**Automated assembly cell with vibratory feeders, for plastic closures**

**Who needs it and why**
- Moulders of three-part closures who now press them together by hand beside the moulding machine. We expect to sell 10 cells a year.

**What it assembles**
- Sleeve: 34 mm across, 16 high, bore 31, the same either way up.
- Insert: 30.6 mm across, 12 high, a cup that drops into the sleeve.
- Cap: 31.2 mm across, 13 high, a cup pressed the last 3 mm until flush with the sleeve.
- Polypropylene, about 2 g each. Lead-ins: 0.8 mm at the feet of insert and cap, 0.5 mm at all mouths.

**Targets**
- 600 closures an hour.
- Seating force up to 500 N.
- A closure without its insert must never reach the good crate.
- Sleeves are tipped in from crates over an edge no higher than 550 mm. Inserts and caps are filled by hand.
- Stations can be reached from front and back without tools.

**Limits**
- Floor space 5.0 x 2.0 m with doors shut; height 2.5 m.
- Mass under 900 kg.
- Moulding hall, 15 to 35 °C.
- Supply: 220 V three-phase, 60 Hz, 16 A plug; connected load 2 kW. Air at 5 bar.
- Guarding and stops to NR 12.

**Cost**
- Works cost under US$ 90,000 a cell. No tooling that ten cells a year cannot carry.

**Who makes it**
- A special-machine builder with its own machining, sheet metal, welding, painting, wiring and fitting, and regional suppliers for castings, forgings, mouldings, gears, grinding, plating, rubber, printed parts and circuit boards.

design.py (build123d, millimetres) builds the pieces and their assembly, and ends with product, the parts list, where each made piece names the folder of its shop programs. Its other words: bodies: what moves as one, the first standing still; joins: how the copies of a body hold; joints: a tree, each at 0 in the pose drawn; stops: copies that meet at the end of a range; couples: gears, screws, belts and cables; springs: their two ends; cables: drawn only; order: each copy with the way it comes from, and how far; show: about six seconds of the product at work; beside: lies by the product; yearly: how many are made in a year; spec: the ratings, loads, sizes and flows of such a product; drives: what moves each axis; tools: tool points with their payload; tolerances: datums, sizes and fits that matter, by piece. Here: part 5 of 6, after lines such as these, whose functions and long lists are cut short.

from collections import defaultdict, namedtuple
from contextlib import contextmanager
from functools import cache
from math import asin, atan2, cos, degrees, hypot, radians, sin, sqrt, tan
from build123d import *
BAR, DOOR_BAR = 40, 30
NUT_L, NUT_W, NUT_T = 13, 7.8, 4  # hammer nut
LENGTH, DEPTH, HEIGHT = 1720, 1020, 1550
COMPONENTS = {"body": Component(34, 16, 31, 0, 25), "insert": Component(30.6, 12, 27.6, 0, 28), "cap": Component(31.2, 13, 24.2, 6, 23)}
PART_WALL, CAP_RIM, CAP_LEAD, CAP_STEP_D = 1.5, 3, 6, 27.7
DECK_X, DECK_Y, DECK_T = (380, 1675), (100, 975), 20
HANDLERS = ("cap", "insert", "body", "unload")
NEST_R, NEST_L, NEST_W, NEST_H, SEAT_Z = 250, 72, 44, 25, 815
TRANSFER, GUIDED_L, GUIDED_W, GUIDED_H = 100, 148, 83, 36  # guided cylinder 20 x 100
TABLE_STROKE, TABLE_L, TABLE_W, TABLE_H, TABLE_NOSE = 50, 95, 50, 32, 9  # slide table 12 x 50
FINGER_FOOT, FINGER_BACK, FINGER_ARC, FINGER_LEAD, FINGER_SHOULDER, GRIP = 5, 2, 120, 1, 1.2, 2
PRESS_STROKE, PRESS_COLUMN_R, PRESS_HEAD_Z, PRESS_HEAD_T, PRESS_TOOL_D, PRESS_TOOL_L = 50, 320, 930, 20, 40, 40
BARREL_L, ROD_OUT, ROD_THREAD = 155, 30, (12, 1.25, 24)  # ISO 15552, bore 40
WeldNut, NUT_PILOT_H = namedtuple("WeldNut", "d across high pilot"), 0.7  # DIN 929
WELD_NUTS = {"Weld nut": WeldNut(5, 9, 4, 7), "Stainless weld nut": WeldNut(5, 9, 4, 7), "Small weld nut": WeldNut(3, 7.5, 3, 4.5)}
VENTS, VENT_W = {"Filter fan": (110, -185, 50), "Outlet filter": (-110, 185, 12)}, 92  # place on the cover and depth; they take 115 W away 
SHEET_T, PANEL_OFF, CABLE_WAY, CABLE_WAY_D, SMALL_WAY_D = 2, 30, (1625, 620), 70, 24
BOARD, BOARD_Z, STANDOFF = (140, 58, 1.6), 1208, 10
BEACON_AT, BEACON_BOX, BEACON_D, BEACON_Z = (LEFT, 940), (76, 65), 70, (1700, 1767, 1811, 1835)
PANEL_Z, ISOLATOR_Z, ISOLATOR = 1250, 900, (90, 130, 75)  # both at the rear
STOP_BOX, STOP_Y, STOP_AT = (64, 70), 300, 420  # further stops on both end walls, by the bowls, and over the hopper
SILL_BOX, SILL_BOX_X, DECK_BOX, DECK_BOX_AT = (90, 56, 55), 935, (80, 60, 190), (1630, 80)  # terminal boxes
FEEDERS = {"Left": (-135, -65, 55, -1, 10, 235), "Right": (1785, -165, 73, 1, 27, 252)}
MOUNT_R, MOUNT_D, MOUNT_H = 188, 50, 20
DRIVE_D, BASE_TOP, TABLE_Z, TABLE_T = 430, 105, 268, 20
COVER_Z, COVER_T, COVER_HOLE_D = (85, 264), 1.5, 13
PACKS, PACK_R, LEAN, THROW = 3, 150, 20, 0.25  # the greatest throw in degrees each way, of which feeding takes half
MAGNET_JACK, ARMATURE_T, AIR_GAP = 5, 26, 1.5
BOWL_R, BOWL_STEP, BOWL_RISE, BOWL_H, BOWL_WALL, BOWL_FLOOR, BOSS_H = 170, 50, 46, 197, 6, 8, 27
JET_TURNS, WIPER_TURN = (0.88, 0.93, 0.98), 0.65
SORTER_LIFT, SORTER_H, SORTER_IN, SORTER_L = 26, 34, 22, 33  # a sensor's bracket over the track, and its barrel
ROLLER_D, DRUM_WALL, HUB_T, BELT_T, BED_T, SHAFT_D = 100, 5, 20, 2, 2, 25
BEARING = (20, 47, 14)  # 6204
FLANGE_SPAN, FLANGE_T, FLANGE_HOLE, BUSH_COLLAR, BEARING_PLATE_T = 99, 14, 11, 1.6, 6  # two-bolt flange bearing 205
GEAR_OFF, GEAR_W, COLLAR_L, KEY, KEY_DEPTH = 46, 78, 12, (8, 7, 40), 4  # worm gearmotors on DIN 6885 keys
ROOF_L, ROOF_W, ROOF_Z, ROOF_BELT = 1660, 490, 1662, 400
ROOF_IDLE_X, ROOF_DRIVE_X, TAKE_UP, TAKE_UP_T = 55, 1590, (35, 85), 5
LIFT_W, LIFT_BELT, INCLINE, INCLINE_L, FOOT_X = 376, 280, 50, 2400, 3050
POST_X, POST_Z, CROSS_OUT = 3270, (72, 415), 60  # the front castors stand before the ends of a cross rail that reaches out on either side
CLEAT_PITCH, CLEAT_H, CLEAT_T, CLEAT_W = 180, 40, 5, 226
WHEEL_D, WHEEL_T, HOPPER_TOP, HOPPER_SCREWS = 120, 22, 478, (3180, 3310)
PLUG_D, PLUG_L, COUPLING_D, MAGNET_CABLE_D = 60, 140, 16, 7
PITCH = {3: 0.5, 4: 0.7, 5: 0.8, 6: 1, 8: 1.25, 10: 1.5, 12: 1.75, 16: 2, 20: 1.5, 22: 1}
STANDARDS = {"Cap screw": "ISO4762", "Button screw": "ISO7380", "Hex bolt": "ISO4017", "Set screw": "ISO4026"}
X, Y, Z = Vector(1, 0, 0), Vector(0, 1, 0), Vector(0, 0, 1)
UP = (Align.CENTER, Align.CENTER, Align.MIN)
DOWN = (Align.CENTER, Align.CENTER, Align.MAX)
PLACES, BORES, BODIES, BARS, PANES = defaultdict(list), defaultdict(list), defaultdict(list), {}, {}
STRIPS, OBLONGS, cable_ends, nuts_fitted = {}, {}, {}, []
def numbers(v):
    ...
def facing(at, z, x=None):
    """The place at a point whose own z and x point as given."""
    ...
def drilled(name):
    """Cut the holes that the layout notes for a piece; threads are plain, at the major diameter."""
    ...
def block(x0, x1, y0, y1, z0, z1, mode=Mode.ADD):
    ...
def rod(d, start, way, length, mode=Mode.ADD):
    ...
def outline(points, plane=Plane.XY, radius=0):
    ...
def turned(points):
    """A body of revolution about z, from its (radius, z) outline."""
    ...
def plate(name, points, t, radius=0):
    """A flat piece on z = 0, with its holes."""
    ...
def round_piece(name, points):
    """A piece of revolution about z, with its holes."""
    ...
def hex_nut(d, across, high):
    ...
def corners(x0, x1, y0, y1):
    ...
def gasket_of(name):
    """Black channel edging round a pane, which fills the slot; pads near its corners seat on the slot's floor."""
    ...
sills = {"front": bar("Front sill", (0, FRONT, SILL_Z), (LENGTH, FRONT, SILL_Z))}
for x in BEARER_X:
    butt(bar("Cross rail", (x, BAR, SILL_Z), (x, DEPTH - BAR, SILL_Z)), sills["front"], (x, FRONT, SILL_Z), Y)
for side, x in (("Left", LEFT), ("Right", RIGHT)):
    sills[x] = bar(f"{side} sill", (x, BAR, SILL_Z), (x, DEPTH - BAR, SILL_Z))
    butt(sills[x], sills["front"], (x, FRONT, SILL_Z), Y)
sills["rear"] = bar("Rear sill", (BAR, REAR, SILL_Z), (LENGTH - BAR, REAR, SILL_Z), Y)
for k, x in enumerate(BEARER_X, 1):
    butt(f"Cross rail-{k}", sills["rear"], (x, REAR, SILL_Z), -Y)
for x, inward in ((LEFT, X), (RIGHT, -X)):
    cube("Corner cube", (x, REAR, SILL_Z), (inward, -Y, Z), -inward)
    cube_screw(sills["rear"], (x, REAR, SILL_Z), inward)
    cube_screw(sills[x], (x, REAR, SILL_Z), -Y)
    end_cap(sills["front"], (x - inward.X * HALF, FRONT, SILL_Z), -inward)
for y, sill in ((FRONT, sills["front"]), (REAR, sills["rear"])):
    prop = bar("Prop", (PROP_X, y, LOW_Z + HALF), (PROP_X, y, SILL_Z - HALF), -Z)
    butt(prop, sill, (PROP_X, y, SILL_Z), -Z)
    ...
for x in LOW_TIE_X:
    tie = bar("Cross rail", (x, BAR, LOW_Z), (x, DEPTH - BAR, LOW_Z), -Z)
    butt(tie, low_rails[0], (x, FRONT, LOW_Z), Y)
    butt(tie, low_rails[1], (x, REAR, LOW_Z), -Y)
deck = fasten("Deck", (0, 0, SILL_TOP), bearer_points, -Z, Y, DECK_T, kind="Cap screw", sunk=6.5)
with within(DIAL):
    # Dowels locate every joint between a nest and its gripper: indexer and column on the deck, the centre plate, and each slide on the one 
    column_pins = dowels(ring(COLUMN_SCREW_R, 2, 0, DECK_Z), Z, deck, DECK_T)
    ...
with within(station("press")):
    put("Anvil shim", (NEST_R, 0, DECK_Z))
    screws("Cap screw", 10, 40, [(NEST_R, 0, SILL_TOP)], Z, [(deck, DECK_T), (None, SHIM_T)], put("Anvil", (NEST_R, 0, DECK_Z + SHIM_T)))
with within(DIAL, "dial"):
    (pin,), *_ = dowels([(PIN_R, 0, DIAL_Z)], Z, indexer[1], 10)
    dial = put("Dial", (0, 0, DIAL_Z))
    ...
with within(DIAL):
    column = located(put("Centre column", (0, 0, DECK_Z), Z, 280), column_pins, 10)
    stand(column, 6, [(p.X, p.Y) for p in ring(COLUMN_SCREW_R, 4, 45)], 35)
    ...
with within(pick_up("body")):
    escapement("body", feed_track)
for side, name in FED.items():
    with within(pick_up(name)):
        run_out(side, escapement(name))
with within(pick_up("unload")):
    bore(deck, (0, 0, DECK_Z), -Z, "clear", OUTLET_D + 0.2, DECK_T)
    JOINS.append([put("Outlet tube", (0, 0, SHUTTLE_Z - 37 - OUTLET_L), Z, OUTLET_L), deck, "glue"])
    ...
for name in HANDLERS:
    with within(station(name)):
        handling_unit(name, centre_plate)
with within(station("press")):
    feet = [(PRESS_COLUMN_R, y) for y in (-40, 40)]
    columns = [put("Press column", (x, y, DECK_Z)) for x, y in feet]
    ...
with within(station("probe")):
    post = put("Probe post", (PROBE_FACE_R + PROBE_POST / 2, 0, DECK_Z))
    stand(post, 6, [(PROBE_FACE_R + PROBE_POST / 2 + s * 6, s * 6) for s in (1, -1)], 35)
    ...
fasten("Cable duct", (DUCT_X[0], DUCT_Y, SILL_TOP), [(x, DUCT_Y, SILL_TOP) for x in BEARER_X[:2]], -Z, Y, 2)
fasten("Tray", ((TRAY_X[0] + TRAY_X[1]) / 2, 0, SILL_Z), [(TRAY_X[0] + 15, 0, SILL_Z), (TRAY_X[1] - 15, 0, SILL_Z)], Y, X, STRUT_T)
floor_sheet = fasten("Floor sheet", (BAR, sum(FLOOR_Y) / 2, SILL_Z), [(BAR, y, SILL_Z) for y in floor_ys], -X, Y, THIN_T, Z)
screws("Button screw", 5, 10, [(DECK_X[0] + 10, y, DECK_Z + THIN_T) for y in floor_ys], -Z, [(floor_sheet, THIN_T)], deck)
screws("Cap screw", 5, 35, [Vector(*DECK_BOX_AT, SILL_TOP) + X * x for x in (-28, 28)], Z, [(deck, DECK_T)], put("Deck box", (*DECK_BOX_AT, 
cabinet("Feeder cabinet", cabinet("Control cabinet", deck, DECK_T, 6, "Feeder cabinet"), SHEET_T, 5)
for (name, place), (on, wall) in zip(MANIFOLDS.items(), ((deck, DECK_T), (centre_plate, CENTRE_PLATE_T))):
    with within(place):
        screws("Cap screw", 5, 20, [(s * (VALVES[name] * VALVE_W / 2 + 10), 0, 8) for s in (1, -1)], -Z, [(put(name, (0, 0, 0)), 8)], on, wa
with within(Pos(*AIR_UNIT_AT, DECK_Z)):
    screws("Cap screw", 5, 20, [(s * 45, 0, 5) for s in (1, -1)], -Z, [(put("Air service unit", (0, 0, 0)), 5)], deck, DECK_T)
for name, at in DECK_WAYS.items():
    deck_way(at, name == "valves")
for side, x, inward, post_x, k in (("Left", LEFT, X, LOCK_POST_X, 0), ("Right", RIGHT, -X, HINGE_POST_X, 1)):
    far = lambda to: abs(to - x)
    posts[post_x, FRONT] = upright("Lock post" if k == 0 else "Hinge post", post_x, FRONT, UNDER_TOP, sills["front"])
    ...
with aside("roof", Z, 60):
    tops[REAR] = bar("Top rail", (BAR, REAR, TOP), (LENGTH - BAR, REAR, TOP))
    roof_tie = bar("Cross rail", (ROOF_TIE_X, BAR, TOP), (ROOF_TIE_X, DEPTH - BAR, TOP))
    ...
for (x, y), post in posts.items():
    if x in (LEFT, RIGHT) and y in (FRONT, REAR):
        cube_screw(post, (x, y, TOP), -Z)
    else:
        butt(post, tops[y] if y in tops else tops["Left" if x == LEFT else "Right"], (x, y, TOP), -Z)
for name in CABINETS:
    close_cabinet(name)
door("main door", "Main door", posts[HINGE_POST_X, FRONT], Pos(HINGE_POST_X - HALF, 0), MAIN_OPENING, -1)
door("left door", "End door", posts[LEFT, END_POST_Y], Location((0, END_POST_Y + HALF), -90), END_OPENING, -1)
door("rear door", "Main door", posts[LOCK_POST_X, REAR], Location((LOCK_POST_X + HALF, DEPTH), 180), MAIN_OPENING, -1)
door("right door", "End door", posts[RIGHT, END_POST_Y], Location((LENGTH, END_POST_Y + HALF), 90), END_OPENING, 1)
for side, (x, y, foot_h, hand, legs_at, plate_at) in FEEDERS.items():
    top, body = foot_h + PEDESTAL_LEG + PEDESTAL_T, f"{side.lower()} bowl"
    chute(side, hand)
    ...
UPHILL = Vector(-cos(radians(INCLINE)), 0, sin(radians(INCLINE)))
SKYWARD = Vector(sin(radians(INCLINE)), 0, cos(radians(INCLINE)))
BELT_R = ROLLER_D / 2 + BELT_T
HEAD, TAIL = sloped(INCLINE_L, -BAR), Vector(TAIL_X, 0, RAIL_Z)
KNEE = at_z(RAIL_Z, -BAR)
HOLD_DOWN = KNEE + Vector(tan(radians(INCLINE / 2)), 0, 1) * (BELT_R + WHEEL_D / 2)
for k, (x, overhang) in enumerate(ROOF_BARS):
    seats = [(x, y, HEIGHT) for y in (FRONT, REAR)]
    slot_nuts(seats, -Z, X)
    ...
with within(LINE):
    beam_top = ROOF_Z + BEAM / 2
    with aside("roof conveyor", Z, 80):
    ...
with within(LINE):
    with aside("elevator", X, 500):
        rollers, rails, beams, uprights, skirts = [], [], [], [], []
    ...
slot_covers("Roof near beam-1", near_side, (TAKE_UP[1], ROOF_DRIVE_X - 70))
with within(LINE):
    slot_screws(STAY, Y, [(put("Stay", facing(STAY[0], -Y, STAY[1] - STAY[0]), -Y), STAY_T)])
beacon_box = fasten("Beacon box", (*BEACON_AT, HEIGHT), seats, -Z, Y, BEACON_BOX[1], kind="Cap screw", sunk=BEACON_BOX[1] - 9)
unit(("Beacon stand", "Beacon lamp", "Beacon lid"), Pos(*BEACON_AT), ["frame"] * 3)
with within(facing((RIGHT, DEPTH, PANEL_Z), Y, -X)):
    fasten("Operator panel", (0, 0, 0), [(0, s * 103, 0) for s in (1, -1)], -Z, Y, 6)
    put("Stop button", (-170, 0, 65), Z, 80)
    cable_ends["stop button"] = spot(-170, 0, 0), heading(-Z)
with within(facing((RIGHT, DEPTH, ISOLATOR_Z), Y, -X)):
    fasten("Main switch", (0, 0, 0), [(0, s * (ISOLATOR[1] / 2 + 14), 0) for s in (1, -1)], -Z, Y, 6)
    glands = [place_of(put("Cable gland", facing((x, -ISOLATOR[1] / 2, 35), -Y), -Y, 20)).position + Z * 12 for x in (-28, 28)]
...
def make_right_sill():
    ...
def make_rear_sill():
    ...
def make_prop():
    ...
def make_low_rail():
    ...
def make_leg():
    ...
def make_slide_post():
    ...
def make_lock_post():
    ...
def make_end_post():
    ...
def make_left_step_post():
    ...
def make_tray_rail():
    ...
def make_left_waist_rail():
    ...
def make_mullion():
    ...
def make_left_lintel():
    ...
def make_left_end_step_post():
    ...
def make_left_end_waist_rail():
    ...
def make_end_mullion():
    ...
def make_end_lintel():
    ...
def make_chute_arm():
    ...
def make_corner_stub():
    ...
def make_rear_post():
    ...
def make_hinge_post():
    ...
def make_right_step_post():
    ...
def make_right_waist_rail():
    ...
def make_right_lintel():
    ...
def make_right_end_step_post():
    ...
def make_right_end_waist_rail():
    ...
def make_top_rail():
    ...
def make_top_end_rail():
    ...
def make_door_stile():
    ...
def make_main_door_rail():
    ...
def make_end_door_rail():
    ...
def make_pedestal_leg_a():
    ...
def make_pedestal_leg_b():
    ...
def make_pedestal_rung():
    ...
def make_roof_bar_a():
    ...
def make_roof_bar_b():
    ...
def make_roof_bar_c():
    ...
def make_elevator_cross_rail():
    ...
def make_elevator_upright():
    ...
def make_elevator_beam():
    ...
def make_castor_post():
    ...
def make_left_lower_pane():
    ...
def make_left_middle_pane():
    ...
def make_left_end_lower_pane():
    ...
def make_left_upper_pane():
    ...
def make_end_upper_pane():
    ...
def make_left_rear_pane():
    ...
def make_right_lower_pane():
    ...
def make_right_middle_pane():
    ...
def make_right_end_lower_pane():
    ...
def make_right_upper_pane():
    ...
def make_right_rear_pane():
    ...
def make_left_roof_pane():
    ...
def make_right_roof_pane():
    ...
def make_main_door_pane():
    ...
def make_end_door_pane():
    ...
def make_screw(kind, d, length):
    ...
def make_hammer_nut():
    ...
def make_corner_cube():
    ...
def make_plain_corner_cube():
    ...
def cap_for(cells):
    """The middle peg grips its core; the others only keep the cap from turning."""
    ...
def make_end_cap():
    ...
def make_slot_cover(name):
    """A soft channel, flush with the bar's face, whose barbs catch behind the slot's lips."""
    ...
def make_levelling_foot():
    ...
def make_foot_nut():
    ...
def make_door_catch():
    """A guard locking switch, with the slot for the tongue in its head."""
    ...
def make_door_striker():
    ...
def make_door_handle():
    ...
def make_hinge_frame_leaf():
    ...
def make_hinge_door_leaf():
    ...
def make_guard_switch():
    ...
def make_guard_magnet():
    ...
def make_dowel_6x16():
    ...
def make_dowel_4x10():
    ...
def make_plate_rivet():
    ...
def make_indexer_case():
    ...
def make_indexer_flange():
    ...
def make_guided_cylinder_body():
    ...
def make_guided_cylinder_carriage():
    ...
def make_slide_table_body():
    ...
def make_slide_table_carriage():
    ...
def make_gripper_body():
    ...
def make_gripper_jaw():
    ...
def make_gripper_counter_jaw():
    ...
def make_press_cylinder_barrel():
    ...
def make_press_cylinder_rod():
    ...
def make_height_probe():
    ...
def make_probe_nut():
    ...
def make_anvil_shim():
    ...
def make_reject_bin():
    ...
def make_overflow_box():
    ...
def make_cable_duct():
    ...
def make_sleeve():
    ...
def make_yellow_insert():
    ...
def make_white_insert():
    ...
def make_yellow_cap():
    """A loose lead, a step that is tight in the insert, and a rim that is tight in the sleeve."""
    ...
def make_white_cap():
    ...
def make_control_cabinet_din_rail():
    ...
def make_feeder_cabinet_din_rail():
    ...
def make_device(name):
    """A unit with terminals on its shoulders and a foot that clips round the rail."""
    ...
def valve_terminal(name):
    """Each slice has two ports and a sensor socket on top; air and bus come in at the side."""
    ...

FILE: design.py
def make_deck_valves():
    return valve_terminal("Deck valves")


def make_handler_valves():
    return valve_terminal("Handler valves")


def weld_nut(name):
    d, across, high, pilot = WELD_NUTS[name]
    with BuildPart() as part:
        add(hex_nut(d, across, high))
        turned(corners(d / 2, pilot / 2, -NUT_PILOT_H, 0))
    return part.part


def make_weld_nut():
    return weld_nut("Weld nut")


def make_small_weld_nut():
    return weld_nut("Small weld nut")


def make_stainless_weld_nut():
    return weld_nut("Stainless weld nut")


def vent(name):
    """A louvred face with a filter mat, and a throat whose barbs catch behind the cut-out."""
    h, deep = VENT_W / 2, VENTS[name][2]
    with BuildPart() as part:
        extrude(outline(corners(-h - 9, h + 9, -h - 9, h + 9), radius=4), 6, dir=Z)
        extrude(outline(corners(-h, h, -h, h), radius=3), deep, dir=-Z)
        for s in (1, -1):
            extrude(outline([(s * h, -SHEET_T), (s * (h + 0.6), -SHEET_T), (s * h, -SHEET_T - 4)], Plane.XZ), 10, both=True)
        extrude(outline(corners(2 - h, h - 2, 2 - h, h - 2), radius=2), min(deep, 25), dir=-Z, mode=Mode.SUBTRACT)
        with GridLocations(0, 10, 1, 8):
            Box(VENT_W - 12, 5, 6, align=UP, mode=Mode.SUBTRACT)
    return part.part


def make_filter_fan():
    return vent("Filter fan")


def make_outlet_filter():
    return vent("Outlet filter")


def grommet(wall, d=CABLE_WAY_D, hole=None):
    r, inner = d / 2, (hole or d - 4) / 2
    return round_piece("Grommet", [(inner, 2), (r + 4, 2), (r + 4, 0), (r, 0), (r, -wall), (r + 0.8, -wall), (r - 1, -wall - 3), (inner, -wall - 3)])


def make_cover_grommet():
    return grommet(COVER_T + 0.2, COVER_HOLE_D - 0.2, MAGNET_CABLE_D)


def make_small_grommet():
    return grommet(DECK_T, SMALL_WAY_D)


def make_wide_grommet():
    return grommet(DECK_T)


def make_cable_entry():
    """It closes the cabinet's floor, and grips each cable in a hole of its own."""
    with BuildPart() as part:
        add(grommet(SHEET_T + DECK_T))
        rod(CABLE_WAY_D - 2, (0, 0, 2), -Z, 14)
        for at, d in lanes:
            rod(d, at + Z * 2, -Z, 14, Mode.SUBTRACT)
    return part.part


def make_earth_stud():
    return round_piece("Earth stud", [(0, 0), (4.5, 0), (4.5, 1), (3, 1), (3, 12), (0, 12)])


def make_earth_nut():
    return hex_nut(6, 10, 5.2)


def make_cabinet_grommet():
    return grommet(2 * SHEET_T)


def make_main_switch():
    """An isolator in its own box, with a turn knob that takes a padlock."""
    w, h, d = ISOLATOR
    with BuildPart() as part:
        extrude(outline(corners(-20, 20, -h / 2 - 25, h / 2 + 25), radius=4), 6, dir=Z)
        extrude(outline(corners(-w / 2, w / 2, -h / 2, h / 2), radius=6), d, dir=Z)
        rod(60, (0, 0, d), Z, 10)
        block(-6, 6, -28, 28, d + 10, d + 28)
        for x in (-28, 28):
            rod(20, (x, -h / 2, 35), Y, 12, Mode.SUBTRACT)
        drilled("Main switch")
    return part.part


def make_cable_gland():
    with BuildPart() as part:
        turned([(5.5, -10), (10, -10), (10, 0), (11, 0), (11, 20), (8, 25), (5.5, 25)])
        with BuildSketch():
            RegularPolygon(12, 6, major_radius=False)
            Circle(5.5, mode=Mode.SUBTRACT)
        extrude(amount=5)
    return part.part


def make_standoff():
    with BuildPart() as part:
        with BuildSketch():
            RegularPolygon(2.75, 6, major_radius=False)
        extrude(amount=STANDOFF)
        rod(3, (0, 0, 0), -Z, 6)
        rod(3, (0, 0, STANDOFF), -Z, 7, Mode.SUBTRACT)
    return part.part


def make_air_service_unit():
    """Lockable valve, filter-regulator and dump valve on a foot; the inlet is G1/4."""
    with BuildPart() as part:
        block(-55, 55, -25, 25, 0, 5)
        block(-30, 30, 20, 25, 5, 150)
        block(-35, 35, -22, 20, 110, 150)
        rod(38, (0, -1, 25), Z, 85)
        rod(32, (0, -1, 150), Z, 45)
        rod(36, (0, -22, 130), -Y, 16)
        drilled("Air service unit")
    return part.part


def make_beacon_box():
    side, high = BEACON_BOX
    return plate("Beacon box", corners(-side / 2, side / 2, -side / 2, side / 2), high, 5)


def terminal_box(name, size):
    """A box on z = 0, with the seam of its lid."""
    long, wide, high = size
    with BuildPart() as part:
        extrude(outline(corners(-long / 2, long / 2, -wide / 2, wide / 2), radius=5), high, dir=Z)
        with BuildSketch(Plane.XY.offset(high - 14)):
            Rectangle(long, wide)
            RectangleRounded(long - 2, wide - 2, 4, mode=Mode.SUBTRACT)
        extrude(amount=1, mode=Mode.SUBTRACT)
        drilled(name)
    return part.part


def make_sill_box():
    return terminal_box("Sill box", SILL_BOX)


def make_deck_box():
    return terminal_box("Deck box", DECK_BOX)


def make_beacon_stand():
    z, r = HEIGHT + BEACON_BOX[1], BEACON_D / 2
    return round_piece("Beacon stand", [(0, z - 12), (10, z - 12), (10, z), (21, z), (21, z + 12), (12, z + 35), (12, BEACON_Z[0] - 8), (r, BEACON_Z[0]), (r, BEACON_Z[1]), (0, BEACON_Z[1])])


def make_beacon_lamp():
    return round_piece("Beacon lamp", corners(0, BEACON_D / 2, *BEACON_Z[1:3]))


def make_beacon_lid():
    return round_piece("Beacon lid", corners(0, BEACON_D / 2, *BEACON_Z[2:]))


def make_operator_panel():
    with BuildPart() as part:
        extrude(outline(corners(-20, 20, -120, 120), radius=4), 6, dir=Z)
        extrude(outline(corners(-200, 20, -85, 85), radius=8), 65, dir=Z)
        block(-140, 5, -48, 48, 63, 65, Mode.SUBTRACT)  # the screen
        rod(22, (-170, 0, 0), Z, 65, Mode.SUBTRACT)
        drilled("Operator panel")
    return part.part


def make_stop_box():
    h, deep = STOP_BOX[0] / 2, STOP_BOX[1]
    with BuildPart() as part:
        extrude(outline(corners(-15, 15, -h - 22, h + 22), radius=4), 6, dir=Z)
        extrude(outline(corners(-h, h, -h, h), radius=6), deep, dir=Z)
        rod(22, (0, 0, deep), -Z, 66, Mode.SUBTRACT)
        rod(5, (0, 0, 20), X, h, Mode.SUBTRACT)
        drilled("Stop box")
    return part.part


def make_stop_button():
    return round_piece("Stop button", [(0, -65), (11, -65), (11, 0), (15, 0), (15, 14), (20, 16), (20, 24), (12, 29), (0, 30)])


# ================================================================ Bought pieces: bowl feeders
def make_rubber_mount():
    return round_piece("Rubber mount", [(5, -MOUNT_H), (MOUNT_D / 2, -MOUNT_H), (MOUNT_D / 2, 0), (5, 0), (5, 20), (0, 20), (0, 12 - MOUNT_H), (5, 12 - MOUNT_H)])


def make_feeder_magnet():
    """A potted coil on an E core, with its foot plate."""
    top = TABLE_Z - ARMATURE_T - AIR_GAP - BASE_TOP - MAGNET_JACK
    with BuildPart() as part:
        extrude(outline(corners(-75, 75, -72, 72), radius=10), 10, dir=Z)
        block(-60, 60, -25, 25, 10, top)
        for x in (-30, 30):
            block(x - 10, x + 10, -25, 25, top - 8, top, Mode.SUBTRACT)
        extrude(outline(corners(-40, 40, -42, 42), Plane.XY.offset(45), 14), top - 55, dir=Z)
        drilled("Feeder magnet")
    return part.part


def make_feeder_armature():
    with BuildPart() as part:
        Box(120, 50, ARMATURE_T, align=DOWN)
        drilled("Feeder armature")
    return part.part


def make_air_jet():
    with BuildPart() as part:
        turned([(0, -BOWL_WALL), (3, -BOWL_WALL), (3, 0), (6, 0), (6, 16), (0, 16)])
        rod(9, (0, 0, 10), X, 18)
    return part.part


def make_queue_sensor():
    return round_piece("Queue sensor", [(0, -5), (2.5, -5), (2.5, 0), (4.5, 0), (4.5, 3), (2.5, 3), (2.5, 18), (0, 18)])


def make_sorting_sensor():
    return round_piece("Sorting sensor", [(0, -SORTER_L), (2.5, -SORTER_L), (2.5, 0), (4.5, 0), (4.5, 3), (2.5, 3), (2.5, 12), (0, 12)])


def make_air_distributor():
    """A manifold with a fast valve for each jet."""
    with BuildPart() as part:
        extrude(outline(corners(-9, 9, -30, 30), radius=2), 20, dir=Z)
        with Locations((0, 0, 20)), GridLocations(0, 12, 1, len(JET_TURNS)):
            Box(18, 10, 25, align=UP)
        drilled("Air distributor")
    return part.part


# ================================================================ Bought pieces: conveyors
def make_long_end_cap():
    return cap_for(3)


def make_reducing_bush():
    r = FLANGE_HOLE / 2 - 0.1
    return round_piece("Reducing bush", [(3.2, 0.1 - FLANGE_T), (r, 0.1 - FLANGE_T), (r, 0), (9, 0), (9, BUSH_COLLAR), (3.2, BUSH_COLLAR)])


def make_ball_bearing_inner_ring():
    return round_piece("Ball bearing inner ring", corners(BEARING[0] / 2, 14.3, 0, BEARING[2]))


def make_ball_bearing_outer_ring():
    return round_piece("Ball bearing outer ring", corners(14.35, BEARING[1] / 2, 0, BEARING[2]))


def make_flange_bearing_housing():
    with BuildPart() as part:
        extrude(outline([(-65, -12), (-8, -36), (8, -36), (65, -12), (65, 12), (8, 36), (-8, 36), (-65, 12)], radius=10), FLANGE_T, dir=Z)
        Cylinder(34, 27, align=UP)
        Hole(17.05)
        drilled("Flange bearing housing")
    return part.part


def make_flange_bearing_insert():
    return round_piece("Flange bearing insert", corners(SHAFT_D / 2 + 0.01, 17, 1, 34))


def make_bearing_cap():
    return round_piece("Bearing cap", [(33.97, 18), (40, 18), (40, 40), (34, 47), (0, 49), (0, 46), (33.97, 40)])


def gearmotor_case(name, motor_d):
    with BuildPart() as part:
        extrude(outline(corners(-50, 50, -72, 52), radius=8), GEAR_W, dir=Z)
        rod(90, (-50, -BAR, GEAR_W / 2), -X, 25)
        rod(motor_d, (-75, -BAR, GEAR_W / 2), -X, 195)
        block(-200, -120, -BAR - 38, -BAR + 38, GEAR_W / 2, GEAR_W / 2 + 95)  # terminal box
        rod(40.1, (0, 0, 0), Z, GEAR_W, Mode.SUBTRACT)
        drilled(name)
    return part.part


def make_roof_gearmotor_case():
    return gearmotor_case("Roof gearmotor case", 120)


def make_elevator_gearmotor_case():
    return gearmotor_case("Elevator gearmotor case", 130)


def make_roof_gearmotor_output():
    with BuildPart() as part:
        rod(40, (0, 0, -GEAR_W / 2), Z, GEAR_W + COLLAR_L)
        Hole(SHAFT_D / 2 + 0.01)
        block(0, SHAFT_D / 2 + 3.3, -KEY[0] / 2 - 0.01, KEY[0] / 2 + 0.01, -GEAR_W, GEAR_W, Mode.SUBTRACT)
        drilled("Roof gearmotor output")
    return part.part


def make_elevator_gearmotor_output():
    return make_roof_gearmotor_output()

def make_shaft_key():
    with BuildPart() as part:
        with BuildSketch(Plane.YZ.offset(SHAFT_D / 2 - KEY_DEPTH)):
            SlotOverall(KEY[2], KEY[0], rotation=90)
        extrude(amount=KEY[1])
    return part.part


def make_roof_belt():
    with BuildPart() as part:
        with BuildSketch(Plane.XZ):
            with Locations(((ROOF_IDLE_X + ROOF_DRIVE_X) / 2, ROOF_Z)):
                SlotCenterToCenter(ROOF_DRIVE_X - ROOF_IDLE_X, 2 * BELT_R)
                SlotCenterToCenter(ROOF_DRIVE_X - ROOF_IDLE_X, ROLLER_D, mode=Mode.SUBTRACT)
        extrude(amount=ROOF_BELT / 2, both=True)
    return part.part


def belt_loop(r):
    """The elevator belt's path at r from the rollers' axes: over the head, round the knee and tail, and under the hold-down wheels."""
    between, hollow = (SKYWARD + Z).normalized(), BELT_R + WHEEL_D / 2 - r
    arcs = [(HEAD + SKYWARD * r, HEAD + UPHILL * r, HEAD - SKYWARD * r), (KNEE - SKYWARD * r, KNEE - between * r, KNEE - Z * r),
            (TAIL - Z * r, TAIL + X * r, TAIL + Z * r), (HOLD_DOWN - Z * hollow, HOLD_DOWN - between * hollow, HOLD_DOWN - SKYWARD * hollow)]
    return Wire([edge for arc, after in zip(arcs, arcs[1:] + arcs[:1]) for edge in (Edge.make_three_point_arc(*arc), Edge.make_line(arc[2], after[0]))])


def make_elevator_belt():
    outer = belt_loop(BELT_R)
    count = round(outer.length / CLEAT_PITCH)
    with BuildPart() as part:
        extrude(Face(outer, [belt_loop(ROLLER_D / 2)]), LIFT_BELT / 2, both=True)
        with Locations(*[facing(outer @ f, Y.cross(outer % f), Y) * Pos(0, 0, -1) for f in ((k + 0.3) / count for k in range(count))]):
            Box(CLEAT_W, CLEAT_T, CLEAT_H + 1, align=UP)
    return part.part


def make_castor():
    top = POST_Z[0]
    with BuildPart() as part:
        rod(50, (-14, -10, 25), Y, 20)
        for y in (-12.5, 10):
            extrude(outline([(-24, 18), (-6, 18), (19, top - 12), (-19, top - 12)], Plane.XZ.offset(-y)), 2.5, dir=Y)
        rod(40, (0, 0, top - 13), Z, 13)
        rod(12, (0, 0, top), Z, 25)
    return part.part


def make_air_coupling():
    return round_piece("Air coupling", [(3, 0), (COUPLING_D / 2, 0), (COUPLING_D / 2, 24), (6, 24), (6, 42), (3, 42)])


def make_earth_lug():
    return plate("Earth lug", corners(-6, 18, -6, 6), 1, 3)


def make_mains_plug():
    return round_piece("Mains plug", [(0, 0), (PLUG_D / 2 - 2, 0), (PLUG_D / 2, 2), (PLUG_D / 2, PLUG_L - 40), (PLUG_D / 2 - 6, PLUG_L - 40), (PLUG_D / 2 - 6, PLUG_L), (0, PLUG_L)])


# ================================================================ One cycle of the dial, in even beats
def handlers(axis, value):
    return {f"{name} {axis}": value for name in HANDLERS}


def feeding(value):
    return {f"{name} escapement": value for name in HANDLERS[:3]}


def carrying(across):
    """The loaders fetch outside the dial and deliver to a nest; the unloader fetches from its nest and delivers outside."""
    return {**handlers("transfer", 0 if across else TRANSFER), "unload transfer": TRANSFER if across else 0}


def running(beat):
    """The belts run and the bowls shake all the while."""
    return {"roof belt": 60 * beat, "elevator": 80 * beat, **{f"{side.lower()} bowl": THROW * (-1) ** beat for side in FEEDERS}}


PRESS_TOUCH = PRESS_HEAD_Z + PRESS_HEAD_T - ROD_OUT - PRESS_TOOL_L - SEAT_Z - COMPONENTS["cap"].seat - COMPONENTS["cap"].h
CYCLE = [
    (0.6, {**feeding(TABLE_STROKE), **carrying(False)}),
    (0.5, {**handlers("lift", TABLE_STROKE), "press": PRESS_TOUCH, "probe": TABLE_STROKE - PART_WALL / 2}),
    (0.5, handlers("jaw 1", GRIP)),
    (0.5, {**handlers("lift", 0), "press": 0, "probe": 0}),
    (0.6, {**feeding(0), **carrying(True), "reject gate": TABLE_STROKE}),  # the gate comes out only for a closure that has failed
    (0.5, handlers("lift", TABLE_STROKE)),
    (0.5, handlers("jaw 1", 0)),
    (0.5, {**handlers("lift", 0), "reject gate": 0}),
    (0.6, {"dial": 30, "unload transfer": 0}),
    (0.6, {"dial": 60}),
]


def copies(name, piece):
    return [place * piece for place in PLACES[name]]


if __name__ == "__main__":
    assembly = Compound(children=[
        *copies("Front sill", make_front_sill()),  # Front sill
        *copies("Cross rail", make_cross_rail()),  # Cross rail
        *copies("Left sill", make_left_sill()),  # Left sill
        *copies("Right sill", make_right_sill()),  # Right sill
        *copies("Rear sill", make_rear_sill()),  # Rear sill
        *copies("Corner cube", make_corner_cube()),  # Corner cube
        *copies("End cap", make_end_cap()),  # End cap
        *copies("Prop", make_prop()),  # Prop
        *copies("Low rail", make_low_rail()),  # Low rail
        *copies("Leg", make_leg()),  # Leg
        *copies("Levelling foot", make_levelling_foot()),  # Levelling foot
        *copies("Foot nut", make_foot_nut()),  # Foot nut
        *copies("Hammer nut", make_hammer_nut()),  # Hammer nut
        *copies("Deck", make_deck()),  # Deck
        *copies("Dowel 6x16", make_dowel_6x16()),  # Dowel 6x16
        *copies("Indexer case", make_indexer_case()),  # Indexer case
        *copies("Indexer flange", make_indexer_flange()),  # Indexer flange
        *copies("Anvil shim", make_anvil_shim()),  # Anvil shim
        *copies("Anvil", make_anvil()),  # Anvil
        *copies("Dial", make_dial()),  # Dial
        *copies("Nest", make_nest()),  # Nest
        *copies("Sleeve", make_sleeve()),  # Sleeve
        *copies("White insert", make_white_insert()),  # White insert
        *copies("Yellow cap", make_yellow_cap()),  # Yellow cap
        *copies("Centre column", make_centre_column()),  # Centre column
        *copies("Centre plate", make_centre_plate()),  # Centre plate
        *copies("Slide post", make_slide_post()),  # Slide post
        *copies("Slide shelf", make_slide_shelf()),  # Slide shelf
        *copies("Slide table body", make_slide_table_body()),  # Slide table body
        *copies("Slide table carriage", make_slide_table_carriage()),  # Slide table carriage
        *copies("Feed track", make_feed_track()),  # Feed track
        *copies("Feed track foot", make_feed_track_foot()),  # Feed track foot
        *copies("Body fence", make_body_fence()),  # Body fence
        *copies("Stainless weld nut", make_stainless_weld_nut()),  # Stainless weld nut
        *copies("Queue sensor", make_queue_sensor()),  # Queue sensor
        *copies("Body shuttle", make_body_shuttle()),  # Body shuttle
        *copies("Insert shuttle", make_insert_shuttle()),  # Insert shuttle
        *copies("Yellow insert", make_yellow_insert()),  # Yellow insert
        *copies("Insert run-out", make_insert_run_out()),  # Insert run-out
        *copies("Insert fence", make_insert_fence()),  # Insert fence
        *copies("Cap shuttle", make_cap_shuttle()),  # Cap shuttle
        *copies("Cap run-out", make_cap_run_out()),  # Cap run-out
        *copies("Cap fence", make_cap_fence()),  # Cap fence
        *copies("Outlet tube", make_outlet_tube()),  # Outlet tube
        *copies("Reject ramp", make_reject_ramp()),  # Reject ramp
        *copies("Reject bin", make_reject_bin()),  # Reject bin
        *copies("Dowel 4x10", make_dowel_4x10()),  # Dowel 4x10
        *copies("Guided cylinder body", make_guided_cylinder_body()),  # Guided cylinder body
        *copies("Guided cylinder carriage", make_guided_cylinder_carriage()),  # Guided cylinder carriage
        *copies("Lift adapter", make_lift_adapter()),  # Lift adapter
        *copies("Gripper body", make_gripper_body()),  # Gripper body
        *copies("Gripper jaw", make_gripper_jaw()),  # Gripper jaw
        *copies("Gripper counter jaw", make_gripper_counter_jaw()),  # Gripper counter jaw
        *copies("Cap finger", make_cap_finger()),  # Cap finger
        *copies("Insert finger", make_insert_finger()),  # Insert finger
        *copies("Body finger", make_body_finger()),  # Body finger
        *copies("Press column", make_press_column()),  # Press column
        *copies("Press head", make_press_head()),  # Press head
        *copies("Press cylinder barrel", make_press_cylinder_barrel()),  # Press cylinder barrel
        *copies("Press cylinder rod", make_press_cylinder_rod()),  # Press cylinder rod
        *copies("Press tool", make_press_tool()),  # Press tool
        *copies("Probe post", make_probe_post()),  # Probe post
        *copies("Probe arm", make_probe_arm()),  # Probe arm
        *copies("Height probe", make_height_probe()),  # Height probe
        *copies("Probe nut", make_probe_nut()),  # Probe nut
        *copies("Cable duct", make_cable_duct()),  # Cable duct
        *copies("Tray", make_tray()),  # Tray
        *copies("Floor sheet", make_floor_sheet()),  # Floor sheet
        *copies("Deck box", make_deck_box()),  # Deck box
        *copies("Control cabinet panel", make_control_cabinet_panel()),  # Control cabinet panel
        *copies("Weld nut", make_weld_nut()),  # Weld nut
        *copies("Control cabinet back", make_control_cabinet_back()),  # Control cabinet back
        *copies("Control cabinet front", make_control_cabinet_front()),  # Control cabinet front
        *copies("Cable entry", make_cable_entry()),  # Cable entry
        *copies("Control cabinet DIN rail", make_control_cabinet_din_rail()),  # Control cabinet DIN rail
        *copies("Circuit breaker", make_device("Circuit breaker")),  # Circuit breaker
        *copies("Contactor", make_device("Contactor")),  # Contactor
        *copies("Inverter", make_device("Inverter")),  # Inverter
        *copies("Power supply", make_device("Power supply")),  # Power supply
        *copies("Safety relay", make_device("Safety relay")),  # Safety relay
        *copies("PLC", make_device("PLC")),  # PLC
        *copies("Terminal strip", make_device("Terminal strip")),  # Terminal strip
        *copies("Feeder cabinet panel", make_feeder_cabinet_panel()),  # Feeder cabinet panel
        *copies("Small weld nut", make_small_weld_nut()),  # Small weld nut
        *copies("Feeder cabinet back", make_feeder_cabinet_back()),  # Feeder cabinet back
        *copies("Feeder cabinet front", make_feeder_cabinet_front()),  # Feeder cabinet front
        *copies("Cabinet grommet", make_cabinet_grommet()),  # Cabinet grommet
        *copies("Feeder cabinet DIN rail", make_feeder_cabinet_din_rail()),  # Feeder cabinet DIN rail
        *copies("Feeder controller", make_device("Feeder controller")),  # Feeder controller
        *copies("Standoff", make_standoff()),  # Standoff
        *copies("Interface board", make_interface_board()),  # Interface board
        *copies("Deck valves", make_deck_valves()),  # Deck valves
        *copies("Handler valves", make_handler_valves()),  # Handler valves
        *copies("Air service unit", make_air_service_unit()),  # Air service unit
        *copies("Wide grommet", make_wide_grommet()),  # Wide grommet
        *copies("Small grommet", make_small_grommet()),  # Small grommet
        *copies("Lock post", make_lock_post()),  # Lock post
        *copies("End post", make_end_post()),  # End post
        *copies("Left step post", make_left_step_post()),  # Left step post
        *copies("Tray rail", make_tray_rail()),  # Tray rail
        *copies("Left lower pane", make_left_lower_pane()),  # Left lower pane
        *copies("Left lower pane gasket", gasket_of("Left lower pane")),  # Left lower pane gasket
        *copies("Left waist rail", make_left_waist_rail()),  # Left waist rail
        *copies("Mullion", make_mullion()),  # Mullion
        *copies("Left middle pane", make_left_middle_pane()),  # Left middle pane
        *copies("Left middle pane gasket", gasket_of("Left middle pane")),  # Left middle pane gasket
        *copies("Left lintel", make_left_lintel()),  # Left lintel
        *copies("Left end step post", make_left_end_step_post()),  # Left end step post
        *copies("Left end lower pane", make_left_end_lower_pane()),  # Left end lower pane
        *copies("Left end lower pane gasket", gasket_of("Left end lower pane")),  # Left end lower pane gasket
        *copies("Left end waist rail", make_left_end_waist_rail()),  # Left end waist rail
        *copies("End mullion", make_end_mullion()),  # End mullion
        *copies("End lintel", make_end_lintel()),  # End lintel
        *copies("Left inner guard", make_left_inner_guard()),  # Left inner guard
        *copies("Chute arm", make_chute_arm()),  # Chute arm
        *copies("Plain corner cube", make_plain_corner_cube()),  # Plain corner cube
        *copies("Corner stub", make_corner_stub()),  # Corner stub
        *copies("Left upper pane", make_left_upper_pane()),  # Left upper pane
        *copies("Left upper pane gasket", gasket_of("Left upper pane")),  # Left upper pane gasket
        *copies("End upper pane", make_end_upper_pane()),  # End upper pane
        *copies("End upper pane gasket", gasket_of("End upper pane")),  # End upper pane gasket
        *copies("Rear post", make_rear_post()),  # Rear post
        *copies("Left rear pane", make_left_rear_pane()),  # Left rear pane
        *copies("Left rear pane gasket", gasket_of("Left rear pane")),  # Left rear pane gasket
        *copies("Hinge post", make_hinge_post()),  # Hinge post
        *copies("Right step post", make_right_step_post()),  # Right step post
        *copies("Right lower pane", make_right_lower_pane()),  # Right lower pane
        *copies("Right lower pane gasket", gasket_of("Right lower pane")),  # Right lower pane gasket
        *copies("Right waist rail", make_right_waist_rail()),  # Right waist rail
        *copies("Right middle pane", make_right_middle_pane()),  # Right middle pane
        *copies("Right middle pane gasket", gasket_of("Right middle pane")),  # Right middle pane gasket
        *copies("Right lintel", make_right_lintel()),  # Right lintel
        *copies("Right end step post", make_right_end_step_post()),  # Right end step post
        *copies("Right end lower pane", make_right_end_lower_pane()),  # Right end lower pane
        *copies("Right end lower pane gasket", gasket_of("Right end lower pane")),  # Right end lower pane gasket
        *copies("Right end waist rail", make_right_end_waist_rail()),  # Right end waist rail
        *copies("Right inner guard", make_right_inner_guard()),  # Right inner guard
        *copies("Right upper pane", make_right_upper_pane()),  # Right upper pane
        *copies("Right upper pane gasket", gasket_of("Right upper pane")),  # Right upper pane gasket
        *copies("Right rear pane", make_right_rear_pane()),  # Right rear pane
        *copies("Right rear pane gasket", gasket_of("Right rear pane")),  # Right rear pane gasket
        *copies("Top rail", make_top_rail()),  # Top rail
        *copies("Top end rail", make_top_end_rail()),  # Top end rail
        *copies("Left roof pane", make_left_roof_pane()),  # Left roof pane
        *copies("Left roof pane gasket", gasket_of("Left roof pane")),  # Left roof pane gasket
        *copies("Right roof pane", make_right_roof_pane()),  # Right roof pane
        *copies("Right roof pane gasket", gasket_of("Right roof pane")),  # Right roof pane gasket
        *copies("Control cabinet cover", make_control_cabinet_cover()),  # Control cabinet cover
        *copies("Earth stud", make_earth_stud()),  # Earth stud
        *copies("Earth lug", make_earth_lug()),  # Earth lug
        *copies("Earth nut", make_earth_nut()),  # Earth nut
        *copies("Filter fan", make_filter_fan()),  # Filter fan
        *copies("Outlet filter", make_outlet_filter()),  # Outlet filter
        *copies("Feeder cabinet cover", make_feeder_cabinet_cover()),  # Feeder cabinet cover
        *copies("Lock bracket", make_lock_bracket()),  # Lock bracket
        *copies("Door catch", make_door_catch()),  # Door catch
        *copies("Door stile", make_door_stile()),  # Door stile
        *copies("Main door rail", make_main_door_rail()),  # Main door rail
        *copies("Main door pane", make_main_door_pane()),  # Main door pane
        *copies("Main door pane gasket", gasket_of("Main door pane")),  # Main door pane gasket
        *copies("Door handle", make_door_handle()),  # Door handle
        *copies("Door striker", make_door_striker()),  # Door striker
        *copies("Hinge frame leaf", make_hinge_frame_leaf()),  # Hinge frame leaf
        *copies("Hinge door leaf", make_hinge_door_leaf()),  # Hinge door leaf
        *copies("Guard switch", make_guard_switch()),  # Guard switch
        *copies("Guard magnet", make_guard_magnet()),  # Guard magnet
        *copies("End door rail", make_end_door_rail()),  # End door rail
        *copies("End door pane", make_end_door_pane()),  # End door pane
        *copies("End door pane gasket", gasket_of("End door pane")),  # End door pane gasket
        *copies("Left chute", make_left_chute()),  # Left chute
        *copies("Left chute rail", make_left_chute_rail()),  # Left chute rail
        *copies("Left chute bracket", make_left_chute_bracket()),  # Left chute bracket
        *copies("Pedestal leg A", make_pedestal_leg_a()),  # Pedestal leg A
        *copies("Pedestal leg B", make_pedestal_leg_b()),  # Pedestal leg B
        *copies("Pedestal rung", make_pedestal_rung()),  # Pedestal rung
        *copies("Pedestal top", make_pedestal_top()),  # Pedestal top
        *copies("Feeder base", make_feeder_base()),  # Feeder base
        *copies("Rubber mount", make_rubber_mount()),  # Rubber mount
        *copies("Feeder magnet", make_feeder_magnet()),  # Feeder magnet
        *copies("Feeder armature", make_feeder_armature()),  # Feeder armature
        *copies("Spring block", make_spring_block()),  # Spring block
        *copies("Leaf spring", make_leaf_spring()),  # Leaf spring
        *copies("Spring spacer", make_spring_spacer()),  # Spring spacer
        *copies("Spring clamp", make_spring_clamp()),  # Spring clamp
        *copies("Feeder top plate", make_feeder_top_plate()),  # Feeder top plate
        *copies("Feeder cover", make_feeder_cover()),  # Feeder cover
        *copies("Maker plate", make_maker_plate()),  # Maker plate
        *copies("Plate rivet", make_plate_rivet()),  # Plate rivet
        *copies("Feeder rear cover", make_feeder_rear_cover()),  # Feeder rear cover
        *copies("Cover grommet", make_cover_grommet()),  # Cover grommet
        *copies("Air distributor", make_air_distributor()),  # Air distributor
        *copies("Left bowl", make_left_bowl()),  # Left bowl
        *copies("Bowl wiper", make_bowl_wiper()),  # Bowl wiper
        *copies("Air jet", make_air_jet()),  # Air jet
        *copies("Sorter bracket", make_sorter_bracket()),  # Sorter bracket
        *copies("Sorting sensor", make_sorting_sensor()),  # Sorting sensor
        *copies("Left feeder tie", make_left_feeder_tie()),  # Left feeder tie
        *copies("Right chute", make_right_chute()),  # Right chute
        *copies("Right chute rail", make_right_chute_rail()),  # Right chute rail
        *copies("Right chute bracket", make_right_chute_bracket()),  # Right chute bracket
        *copies("Right bowl", make_right_bowl()),  # Right bowl
        *copies("Sorter screen", make_sorter_screen()),  # Sorter screen
        *copies("White cap", make_white_cap()),  # White cap
        *copies("Right feeder tie", make_right_feeder_tie()),  # Right feeder tie
        *copies("Roof bar A", make_roof_bar_a()),  # Roof bar A
        *copies("Roof bar B", make_roof_bar_b()),  # Roof bar B
        *copies("Roof bar C", make_roof_bar_c()),  # Roof bar C
        *copies("Roof near beam", make_roof_near_beam()),  # Roof near beam
        *copies("Roof drum", make_roof_drum()),  # Roof drum
        *copies("Roller disc", make_roller_disc()),  # Roller disc
        *copies("Roof shaft", make_roof_shaft()),  # Roof shaft
        *copies("Roller hub", make_roller_hub()),  # Roller hub
        *copies("Roof axle", make_roof_axle()),  # Roof axle
        *copies("Ball bearing inner ring", make_ball_bearing_inner_ring()),  # Ball bearing inner ring
        *copies("Ball bearing outer ring", make_ball_bearing_outer_ring()),  # Ball bearing outer ring
        *copies("Roof far beam", make_roof_far_beam()),  # Roof far beam
        *copies("Roof bed", make_roof_bed()),  # Roof bed
        *copies("Bearing plate", make_bearing_plate()),  # Bearing plate
        *copies("Flange bearing housing", make_flange_bearing_housing()),  # Flange bearing housing
        *copies("Flange bearing insert", make_flange_bearing_insert()),  # Flange bearing insert
        *copies("Reducing bush", make_reducing_bush()),  # Reducing bush
        *copies("Bearing cap", make_bearing_cap()),  # Bearing cap
        *copies("Take-up cap", make_take_up_cap()),  # Take-up cap
        *copies("Shaft key", make_shaft_key()),  # Shaft key
        *copies("Roof gearmotor case", make_roof_gearmotor_case()),  # Roof gearmotor case
        *copies("Roof gearmotor output", make_roof_gearmotor_output()),  # Roof gearmotor output
        *copies("Torque arm", make_torque_arm()),  # Torque arm
        *copies("Roof belt", make_roof_belt()),  # Roof belt
        *copies("Near guide angle", make_near_guide_angle()),  # Near guide angle
        *copies("Near guide", make_near_guide()),  # Near guide
        *copies("Short guide angle", make_short_guide_angle()),  # Short guide angle
        *copies("Short guide", make_short_guide()),  # Short guide
        *copies("Far guide angle", make_far_guide_angle()),  # Far guide angle
        *copies("Far guide", make_far_guide()),  # Far guide
        *copies("Plough", make_plough()),  # Plough
        *copies("Roof wiper", make_roof_wiper()),  # Roof wiper
        *copies("Hood", make_hood()),  # Hood
        *copies("Conveyor bracket", make_conveyor_bracket()),  # Conveyor bracket
        *copies("Feed elbow", make_feed_elbow()),  # Feed elbow
        *copies("Roof chute bracket", make_roof_chute_bracket()),  # Roof chute bracket
        *copies("Feed socket", make_feed_socket()),  # Feed socket
        *copies("Roof chute", make_roof_chute()),  # Roof chute
        *copies("Overflow apron", make_overflow_apron()),  # Overflow apron
        *copies("Overflow box", make_overflow_box()),  # Overflow box
        *copies("Elevator cross rail", make_elevator_cross_rail()),  # Elevator cross rail
        *copies("Long end cap", make_long_end_cap()),  # Long end cap
        *copies("Elevator rail", make_elevator_rail()),  # Elevator rail
        *copies("Elevator upright", make_elevator_upright()),  # Elevator upright
        *copies("Elevator beam", make_elevator_beam()),  # Elevator beam
        *copies("Elevator skirt", make_elevator_skirt()),  # Elevator skirt
        *copies("Castor post", make_castor_post()),  # Castor post
        *copies("Castor", make_castor()),  # Castor
        *copies("Elevator drum", make_elevator_drum()),  # Elevator drum
        *copies("Head shaft", make_head_shaft()),  # Head shaft
        *copies("Knee axle", make_knee_axle()),  # Knee axle
        *copies("Tail shaft", make_tail_shaft()),  # Tail shaft
        *copies("Elevator bed", make_elevator_bed()),  # Elevator bed
        *copies("Tail guard", make_tail_guard()),  # Tail guard
        *copies("Hopper", make_hopper()),  # Hopper
        *copies("Hopper cheek", make_hopper_cheek()),  # Hopper cheek
        *copies("Elevator belt", make_elevator_belt()),  # Elevator belt
        *copies("Wheel pin", make_wheel_pin()),  # Wheel pin
        *copies("Hold-down wheel", make_hold_down_wheel()),  # Hold-down wheel
        *copies("Elevator side rail", make_elevator_side_rail()),  # Elevator side rail
        *copies("Near hopper liner", make_near_hopper_liner()),  # Near hopper liner
        *copies("Far hopper liner", make_far_hopper_liner()),  # Far hopper liner
        *copies("Hopper slope", make_hopper_slope()),  # Hopper slope
        *copies("Hopper flap", make_hopper_flap()),  # Hopper flap
        *copies("Flap clamp", make_flap_clamp()),  # Flap clamp
        *copies("Spout", make_spout()),  # Spout
        *copies("Elevator gearmotor case", make_elevator_gearmotor_case()),  # Elevator gearmotor case
        *copies("Elevator gearmotor output", make_elevator_gearmotor_output()),  # Elevator gearmotor output
        *copies("Slot cover 360", make_slot_cover("Slot cover 360")),  # Slot cover 360
        *copies("Slot cover 620", make_slot_cover("Slot cover 620")),  # Slot cover 620
        *copies("Slot cover 260", make_slot_cover("Slot cover 260")),  # Slot cover 260
        *copies("Slot cover 1430", make_slot_cover("Slot cover 1430")),  # Slot cover 1430
        *copies("Stay", make_stay()),  # Stay
        *copies("Beacon box", make_beacon_box()),  # Beacon box
        *copies("Beacon stand", make_beacon_stand()),  # Beacon stand
        *copies("Beacon lamp", make_beacon_lamp()),  # Beacon lamp
        *copies("Beacon lid", make_beacon_lid()),  # Beacon lid
        *copies("Operator panel", make_operator_panel()),  # Operator panel
        *copies("Stop button", make_stop_button()),  # Stop button
        *copies("Main switch", make_main_switch()),  # Main switch

        *copies("Cable gland", make_cable_gland()),  # Cable gland
        *copies("Stop box", make_stop_box()),  # Stop box
        *copies("Sill box", make_sill_box()),  # Sill box
        *copies("Slot cover 290", make_slot_cover("Slot cover 290")),  # Slot cover 290
        *copies("Slot cover 1180", make_slot_cover("Slot cover 1180")),  # Slot cover 1180
        *copies("Slot cover 940", make_slot_cover("Slot cover 940")),  # Slot cover 940
        *copies("Slot cover 1640", make_slot_cover("Slot cover 1640")),  # Slot cover 1640
        *copies("Slot cover 1520", make_slot_cover("Slot cover 1520")),  # Slot cover 1520
        *copies("Slot cover 420", make_slot_cover("Slot cover 420")),  # Slot cover 420
        *copies("Slot cover 990", make_slot_cover("Slot cover 990")),  # Slot cover 990
        *copies("Slot cover 160", make_slot_cover("Slot cover 160")),  # Slot cover 160
        *copies("Slot cover 560", make_slot_cover("Slot cover 560")),  # Slot cover 560
        *copies("Slot cover 140", make_slot_cover("Slot cover 140")),  # Slot cover 140
        *copies("Slot cover 300", make_slot_cover("Slot cover 300")),  # Slot cover 300
        *copies("Slot cover 220", make_slot_cover("Slot cover 220")),  # Slot cover 220
        *copies("Slot cover 500", make_slot_cover("Slot cover 500")),  # Slot cover 500
        *copies("Slot cover 440", make_slot_cover("Slot cover 440")),  # Slot cover 440
        *copies("Slot cover 340", make_slot_cover("Slot cover 340")),  # Slot cover 340
        *copies("Slot cover 170", make_slot_cover("Slot cover 170")),  # Slot cover 170
        *copies("Slot cover 270", make_slot_cover("Slot cover 270")),  # Slot cover 270
        *copies("Slot cover 250", make_slot_cover("Slot cover 250")),  # Slot cover 250
        *copies("Slot cover 1130", make_slot_cover("Slot cover 1130")),  # Slot cover 1130
        *copies("Slot cover 370", make_slot_cover("Slot cover 370")),  # Slot cover 370
        *copies("Door slot cover 160", make_slot_cover("Door slot cover 160")),  # Door slot cover 160
        *copies("Door slot cover 560", make_slot_cover("Door slot cover 560")),  # Door slot cover 560
        *copies("Door slot cover 130", make_slot_cover("Door slot cover 130")),  # Door slot cover 130
        *copies("Door slot cover 410", make_slot_cover("Door slot cover 410")),  # Door slot cover 410
        *copies("Door slot cover 380", make_slot_cover("Door slot cover 380")),  # Door slot cover 380
        *copies("Door slot cover 530", make_slot_cover("Door slot cover 530")),  # Door slot cover 530
        *copies("Door slot cover 500", make_slot_cover("Door slot cover 500")),  # Door slot cover 500
        *copies("Door slot cover 460", make_slot_cover("Door slot cover 460")),  # Door slot cover 460
        *copies("Slot cover 710", make_slot_cover("Slot cover 710")),  # Slot cover 710
        *copies("Slot cover 280", make_slot_cover("Slot cover 280")),  # Slot cover 280
        *copies("Slot cover 350", make_slot_cover("Slot cover 350")),  # Slot cover 350
        *copies("Air coupling", make_air_coupling()),  # Air coupling
        *copies("Mains plug", make_mains_plug()),  # Mains plug
        *copies("Button screw M4x8, thread lock", make_screw("Button screw", 4, 8)),  # Button screw M4x8, thread lock
        *copies("Button screw M4x10, thread lock", make_screw("Button screw", 4, 10)),  # Button screw M4x10, thread lock
        *copies("Button screw M5x8, thread lock", make_screw("Button screw", 5, 8)),  # Button screw M5x8, thread lock
        *copies("Button screw M5x10", make_screw("Button screw", 5, 10)),  # Button screw M5x10
        *copies("Button screw M5x10, thread lock", make_screw("Button screw", 5, 10)),  # Button screw M5x10, thread lock
        *copies("Button screw M5x12, thread lock", make_screw("Button screw", 5, 12)),  # Button screw M5x12, thread lock
        *copies("Button screw M5x16", make_screw("Button screw", 5, 16)),  # Button screw M5x16
        *copies("Button screw M5x16, thread lock", make_screw("Button screw", 5, 16)),  # Button screw M5x16, thread lock
        *copies("Button screw M6x12, thread lock", make_screw("Button screw", 6, 12)),  # Button screw M6x12, thread lock
        *copies("Button screw M6x14", make_screw("Button screw", 6, 14)),  # Button screw M6x14
        *copies("Button screw M6x14, thread lock", make_screw("Button screw", 6, 14)),  # Button screw M6x14, thread lock
        *copies("Button screw M6x16", make_screw("Button screw", 6, 16)),  # Button screw M6x16
        *copies("Button screw M6x16, thread lock", make_screw("Button screw", 6, 16)),  # Button screw M6x16, thread lock
        *copies("Button screw M6x20", make_screw("Button screw", 6, 20)),  # Button screw M6x20
        *copies("Button screw M6x35", make_screw("Button screw", 6, 35)),  # Button screw M6x35
        *copies("Button screw M8x25, thread lock", make_screw("Button screw", 8, 25)),  # Button screw M8x25, thread lock
        *copies("Button screw M8x40, thread lock", make_screw("Button screw", 8, 40)),  # Button screw M8x40, thread lock
        *copies("Button screw M8x50", make_screw("Button screw", 8, 50)),  # Button screw M8x50
        *copies("Cap screw M3x6, thread lock", make_screw("Cap screw", 3, 6)),  # Cap screw M3x6, thread lock
        *copies("Cap screw M3x10, thread lock", make_screw("Cap screw", 3, 10)),  # Cap screw M3x10, thread lock
        *copies("Cap screw M4x12, thread lock", make_screw("Cap screw", 4, 12)),  # Cap screw M4x12, thread lock
        *copies("Cap screw M4x25, thread lock", make_screw("Cap screw", 4, 25)),  # Cap screw M4x25, thread lock
        *copies("Cap screw M4x30, thread lock", make_screw("Cap screw", 4, 30)),  # Cap screw M4x30, thread lock
        *copies("Cap screw M5x10, thread lock", make_screw("Cap screw", 5, 10)),  # Cap screw M5x10, thread lock
        *copies("Cap screw M5x16, thread lock", make_screw("Cap screw", 5, 16)),  # Cap screw M5x16, thread lock
        *copies("Cap screw M5x20", make_screw("Cap screw", 5, 20)),  # Cap screw M5x20
        *copies("Cap screw M5x20, thread lock", make_screw("Cap screw", 5, 20)),  # Cap screw M5x20, thread lock
        *copies("Cap screw M5x35", make_screw("Cap screw", 5, 35)),  # Cap screw M5x35
        *copies("Cap screw M5x45", make_screw("Cap screw", 5, 45)),  # Cap screw M5x45
        *copies("Cap screw M6x14, thread lock", make_screw("Cap screw", 6, 14)),  # Cap screw M6x14, thread lock
        *copies("Cap screw M6x16, thread lock", make_screw("Cap screw", 6, 16)),  # Cap screw M6x16, thread lock
        *copies("Cap screw M6x20", make_screw("Cap screw", 6, 20)),  # Cap screw M6x20
        *copies("Cap screw M6x25", make_screw("Cap screw", 6, 25)),  # Cap screw M6x25
        *copies("Cap screw M6x25, thread lock", make_screw("Cap screw", 6, 25)),  # Cap screw M6x25, thread lock
        *copies("Cap screw M6x30", make_screw("Cap screw", 6, 30)),  # Cap screw M6x30
        *copies("Cap screw M6x30, thread lock", make_screw("Cap screw", 6, 30)),  # Cap screw M6x30, thread lock
        *copies("Cap screw M6x35", make_screw("Cap screw", 6, 35)),  # Cap screw M6x35
        *copies("Cap screw M8x30", make_screw("Cap screw", 8, 30)),  # Cap screw M8x30
        *copies("Cap screw M8x30, thread lock", make_screw("Cap screw", 8, 30)),  # Cap screw M8x30, thread lock
        *copies("Cap screw M8x40", make_screw("Cap screw", 8, 40)),  # Cap screw M8x40
        *copies("Cap screw M8x130", make_screw("Cap screw", 8, 130)),  # Cap screw M8x130
        *copies("Cap screw M10x25, thread lock", make_screw("Cap screw", 10, 25)),  # Cap screw M10x25, thread lock
        *copies("Cap screw M10x30, thread lock", make_screw("Cap screw", 10, 30)),  # Cap screw M10x30, thread lock
        *copies("Cap screw M10x35", make_screw("Cap screw", 10, 35)),  # Cap screw M10x35
        *copies("Cap screw M10x40", make_screw("Cap screw", 10, 40)),  # Cap screw M10x40
        *copies("Cap screw M10x50, thread lock", make_screw("Cap screw", 10, 50)),  # Cap screw M10x50, thread lock
        *copies("Hex bolt M8x80", make_screw("Hex bolt", 8, 80)),  # Hex bolt M8x80
        *copies("Hex bolt M10x35, thread lock", make_screw("Hex bolt", 10, 35)),  # Hex bolt M10x35, thread lock
        *copies("Hex bolt M12x35, thread lock", make_screw("Hex bolt", 12, 35)),  # Hex bolt M12x35, thread lock
        *copies("Hex bolt M16x45, thread lock", make_screw("Hex bolt", 16, 45)),  # Hex bolt M16x45, thread lock
        *copies("Button screw M8x35, thread lock", make_screw("Button screw", 8, 35)),  # Button screw M8x35, thread lock
        *copies("Set screw M5x5, thread lock", make_screw("Set screw", 5, 5)),  # Set screw M5x5, thread lock
        *copies("Set screw M6x8, thread lock", make_screw("Set screw", 6, 8)),  # Set screw M6x8, thread lock
        *copies("Set screw M8x20", make_screw("Set screw", 8, 20)),  # Set screw M8x20
    ])


# ================================================================ The product
def thread(d, start, end, male=False):
    return {"male": male, "d": d, "pitch": PITCH[d], "from": numbers(start), "to": numbers(end)}


def bought(name, finish, material, grams=None, *threads):
    return {"bought": name, "finish": finish, "material": material, **({"grams": grams} if grams else {}), **({"threads": list(threads)} if threads else {})}


def made(material, finish, **words):
    return {"material": material, "finish": finish, **words}


BLACK = "black plastic"
PIECES = {
    **{name: made("aluminium 6063-T6", "aluminium") for name in BARS},
    **{name: made("PC", "clear") for name in PANES},
    **{name + " gasket": bought(f"glazing gasket for slot 8 and 5 mm panes, cut to {round(2 * sum(size[:2]))} mm", "black rubber", "rubber EPDM") for name, size in PANES.items()},
    **{name: {"bought": f"{standard} {name.split()[2].rstrip(',')}"} for name in PLACES for kind, standard in STANDARDS.items() if name.startswith(kind + " M")},
    **{name: bought(f"slot cover strip for {module} mm profile, cut to {length} mm", BLACK, "TPE") for name, (module, length) in STRIPS.items()},
    "Hammer nut": bought("hammer nut M6 for slot 8", "zinc steel", "steel", None, thread(6, (0, 0, 0), (0, 0, NUT_T))),
    "Corner cube": bought("three-way cube connector 40, black", "black paint", "aluminium", 110),
    "Plain corner cube": bought("three-way cube connector 40, natural", "aluminium", "aluminium", 110),
    "End cap": bought("profile end cap 40 x 40", BLACK, "PA6", 6),
    "Levelling foot": bought("levelling foot 80 mm, M12", BLACK, "steel", 190, thread(12, (0, 0, 105), (0, 0, 30), True)),
    "Foot nut": {"bought": "ISO4032 M12"},
    "Door catch": bought("tongue safety switch with guard locking, 1000 N, spring to lock, solenoid 24 V 3 W to release, two channels", BLACK, "PA6-GF30", 240),
    "Door striker": bought("tongue actuator on a mounting block, for a guard locking switch", "zinc steel", "steel"),
    "Door handle": bought("bow handle, 120 mm centres", BLACK, "PA6-GF30", 45),
    "Hinge frame leaf": bought("profile torque hinge 40/30 with detent and stop", BLACK, "zinc", 45),
    "Hinge door leaf": bought("profile torque hinge 40/30 with detent and stop", BLACK, "zinc", 35),
    "Guard switch": bought("coded safety door switch, two channels, 24 V", BLACK, "PA6-GF30", 220),
    "Guard magnet": bought("coded magnet for a guard door", BLACK, "PA6-GF30", 25),
    "Deck": made("aluminium 6061-T6", "aluminium"),
    **{name: made("aluminium 6061-T6", "aluminium") for name in ("Dial", "Centre plate", "Lift adapter", "Slide shelf", "Press head", "Probe post", "Probe arm", "Outlet tube")},
    **{f"{part.title()} finger": made("aluminium 6061-T6", "aluminium") for part in COMPONENTS},
    **{name: made("steel C45", "zinc steel") for name in ("Anvil", "Centre column", "Press column")},
    "Press tool": made("stainless steel 304", "stainless steel"),
    "Reject ramp": made("stainless steel 304", "stainless steel"),
    "Nest": made("aluminium 6061-T6", "aluminium"),
    **{f"{part.title()} shuttle": made("acetal (POM)", "white plastic") for part in COMPONENTS},
    "Tray": made("steel DC01", "#e9e6e2 paint"),
    "Dowel 6x16": {"bought": "ISO2338 6x16"},
    "Dowel 4x10": {"bought": "ISO2338 4x10"},
    "Indexer case": bought(INDEXER := "globoidal cam indexer, 6 stops, with 30:1 worm geared motor 220 V 0.25 kW and cam position switch", "#c9b99a paint", "cast iron", 46000),
    "Indexer flange": bought(INDEXER, "steel", "steel", 7000),
    "Guided cylinder body": bought(GUIDED := "guided pneumatic cylinder, bore 20 mm, stroke 100 mm, with flow controls and position sensors", "aluminium", "aluminium", 950),
    "Guided cylinder carriage": bought(GUIDED, "steel", "steel", 480),
    "Slide table body": bought(TABLE := "pneumatic slide table, twin cylinder, bore 12 mm, stroke 50 mm, with flow controls and position sensors", "aluminium", "aluminium", 290),
    "Slide table carriage": bought(TABLE, "aluminium", "aluminium", 190),
    "Gripper body": bought(GRIPPER := "pneumatic parallel gripper, twin cylinder, bore 12 mm, jaws linked by rack, with position sensor", "aluminium", "aluminium", 120),
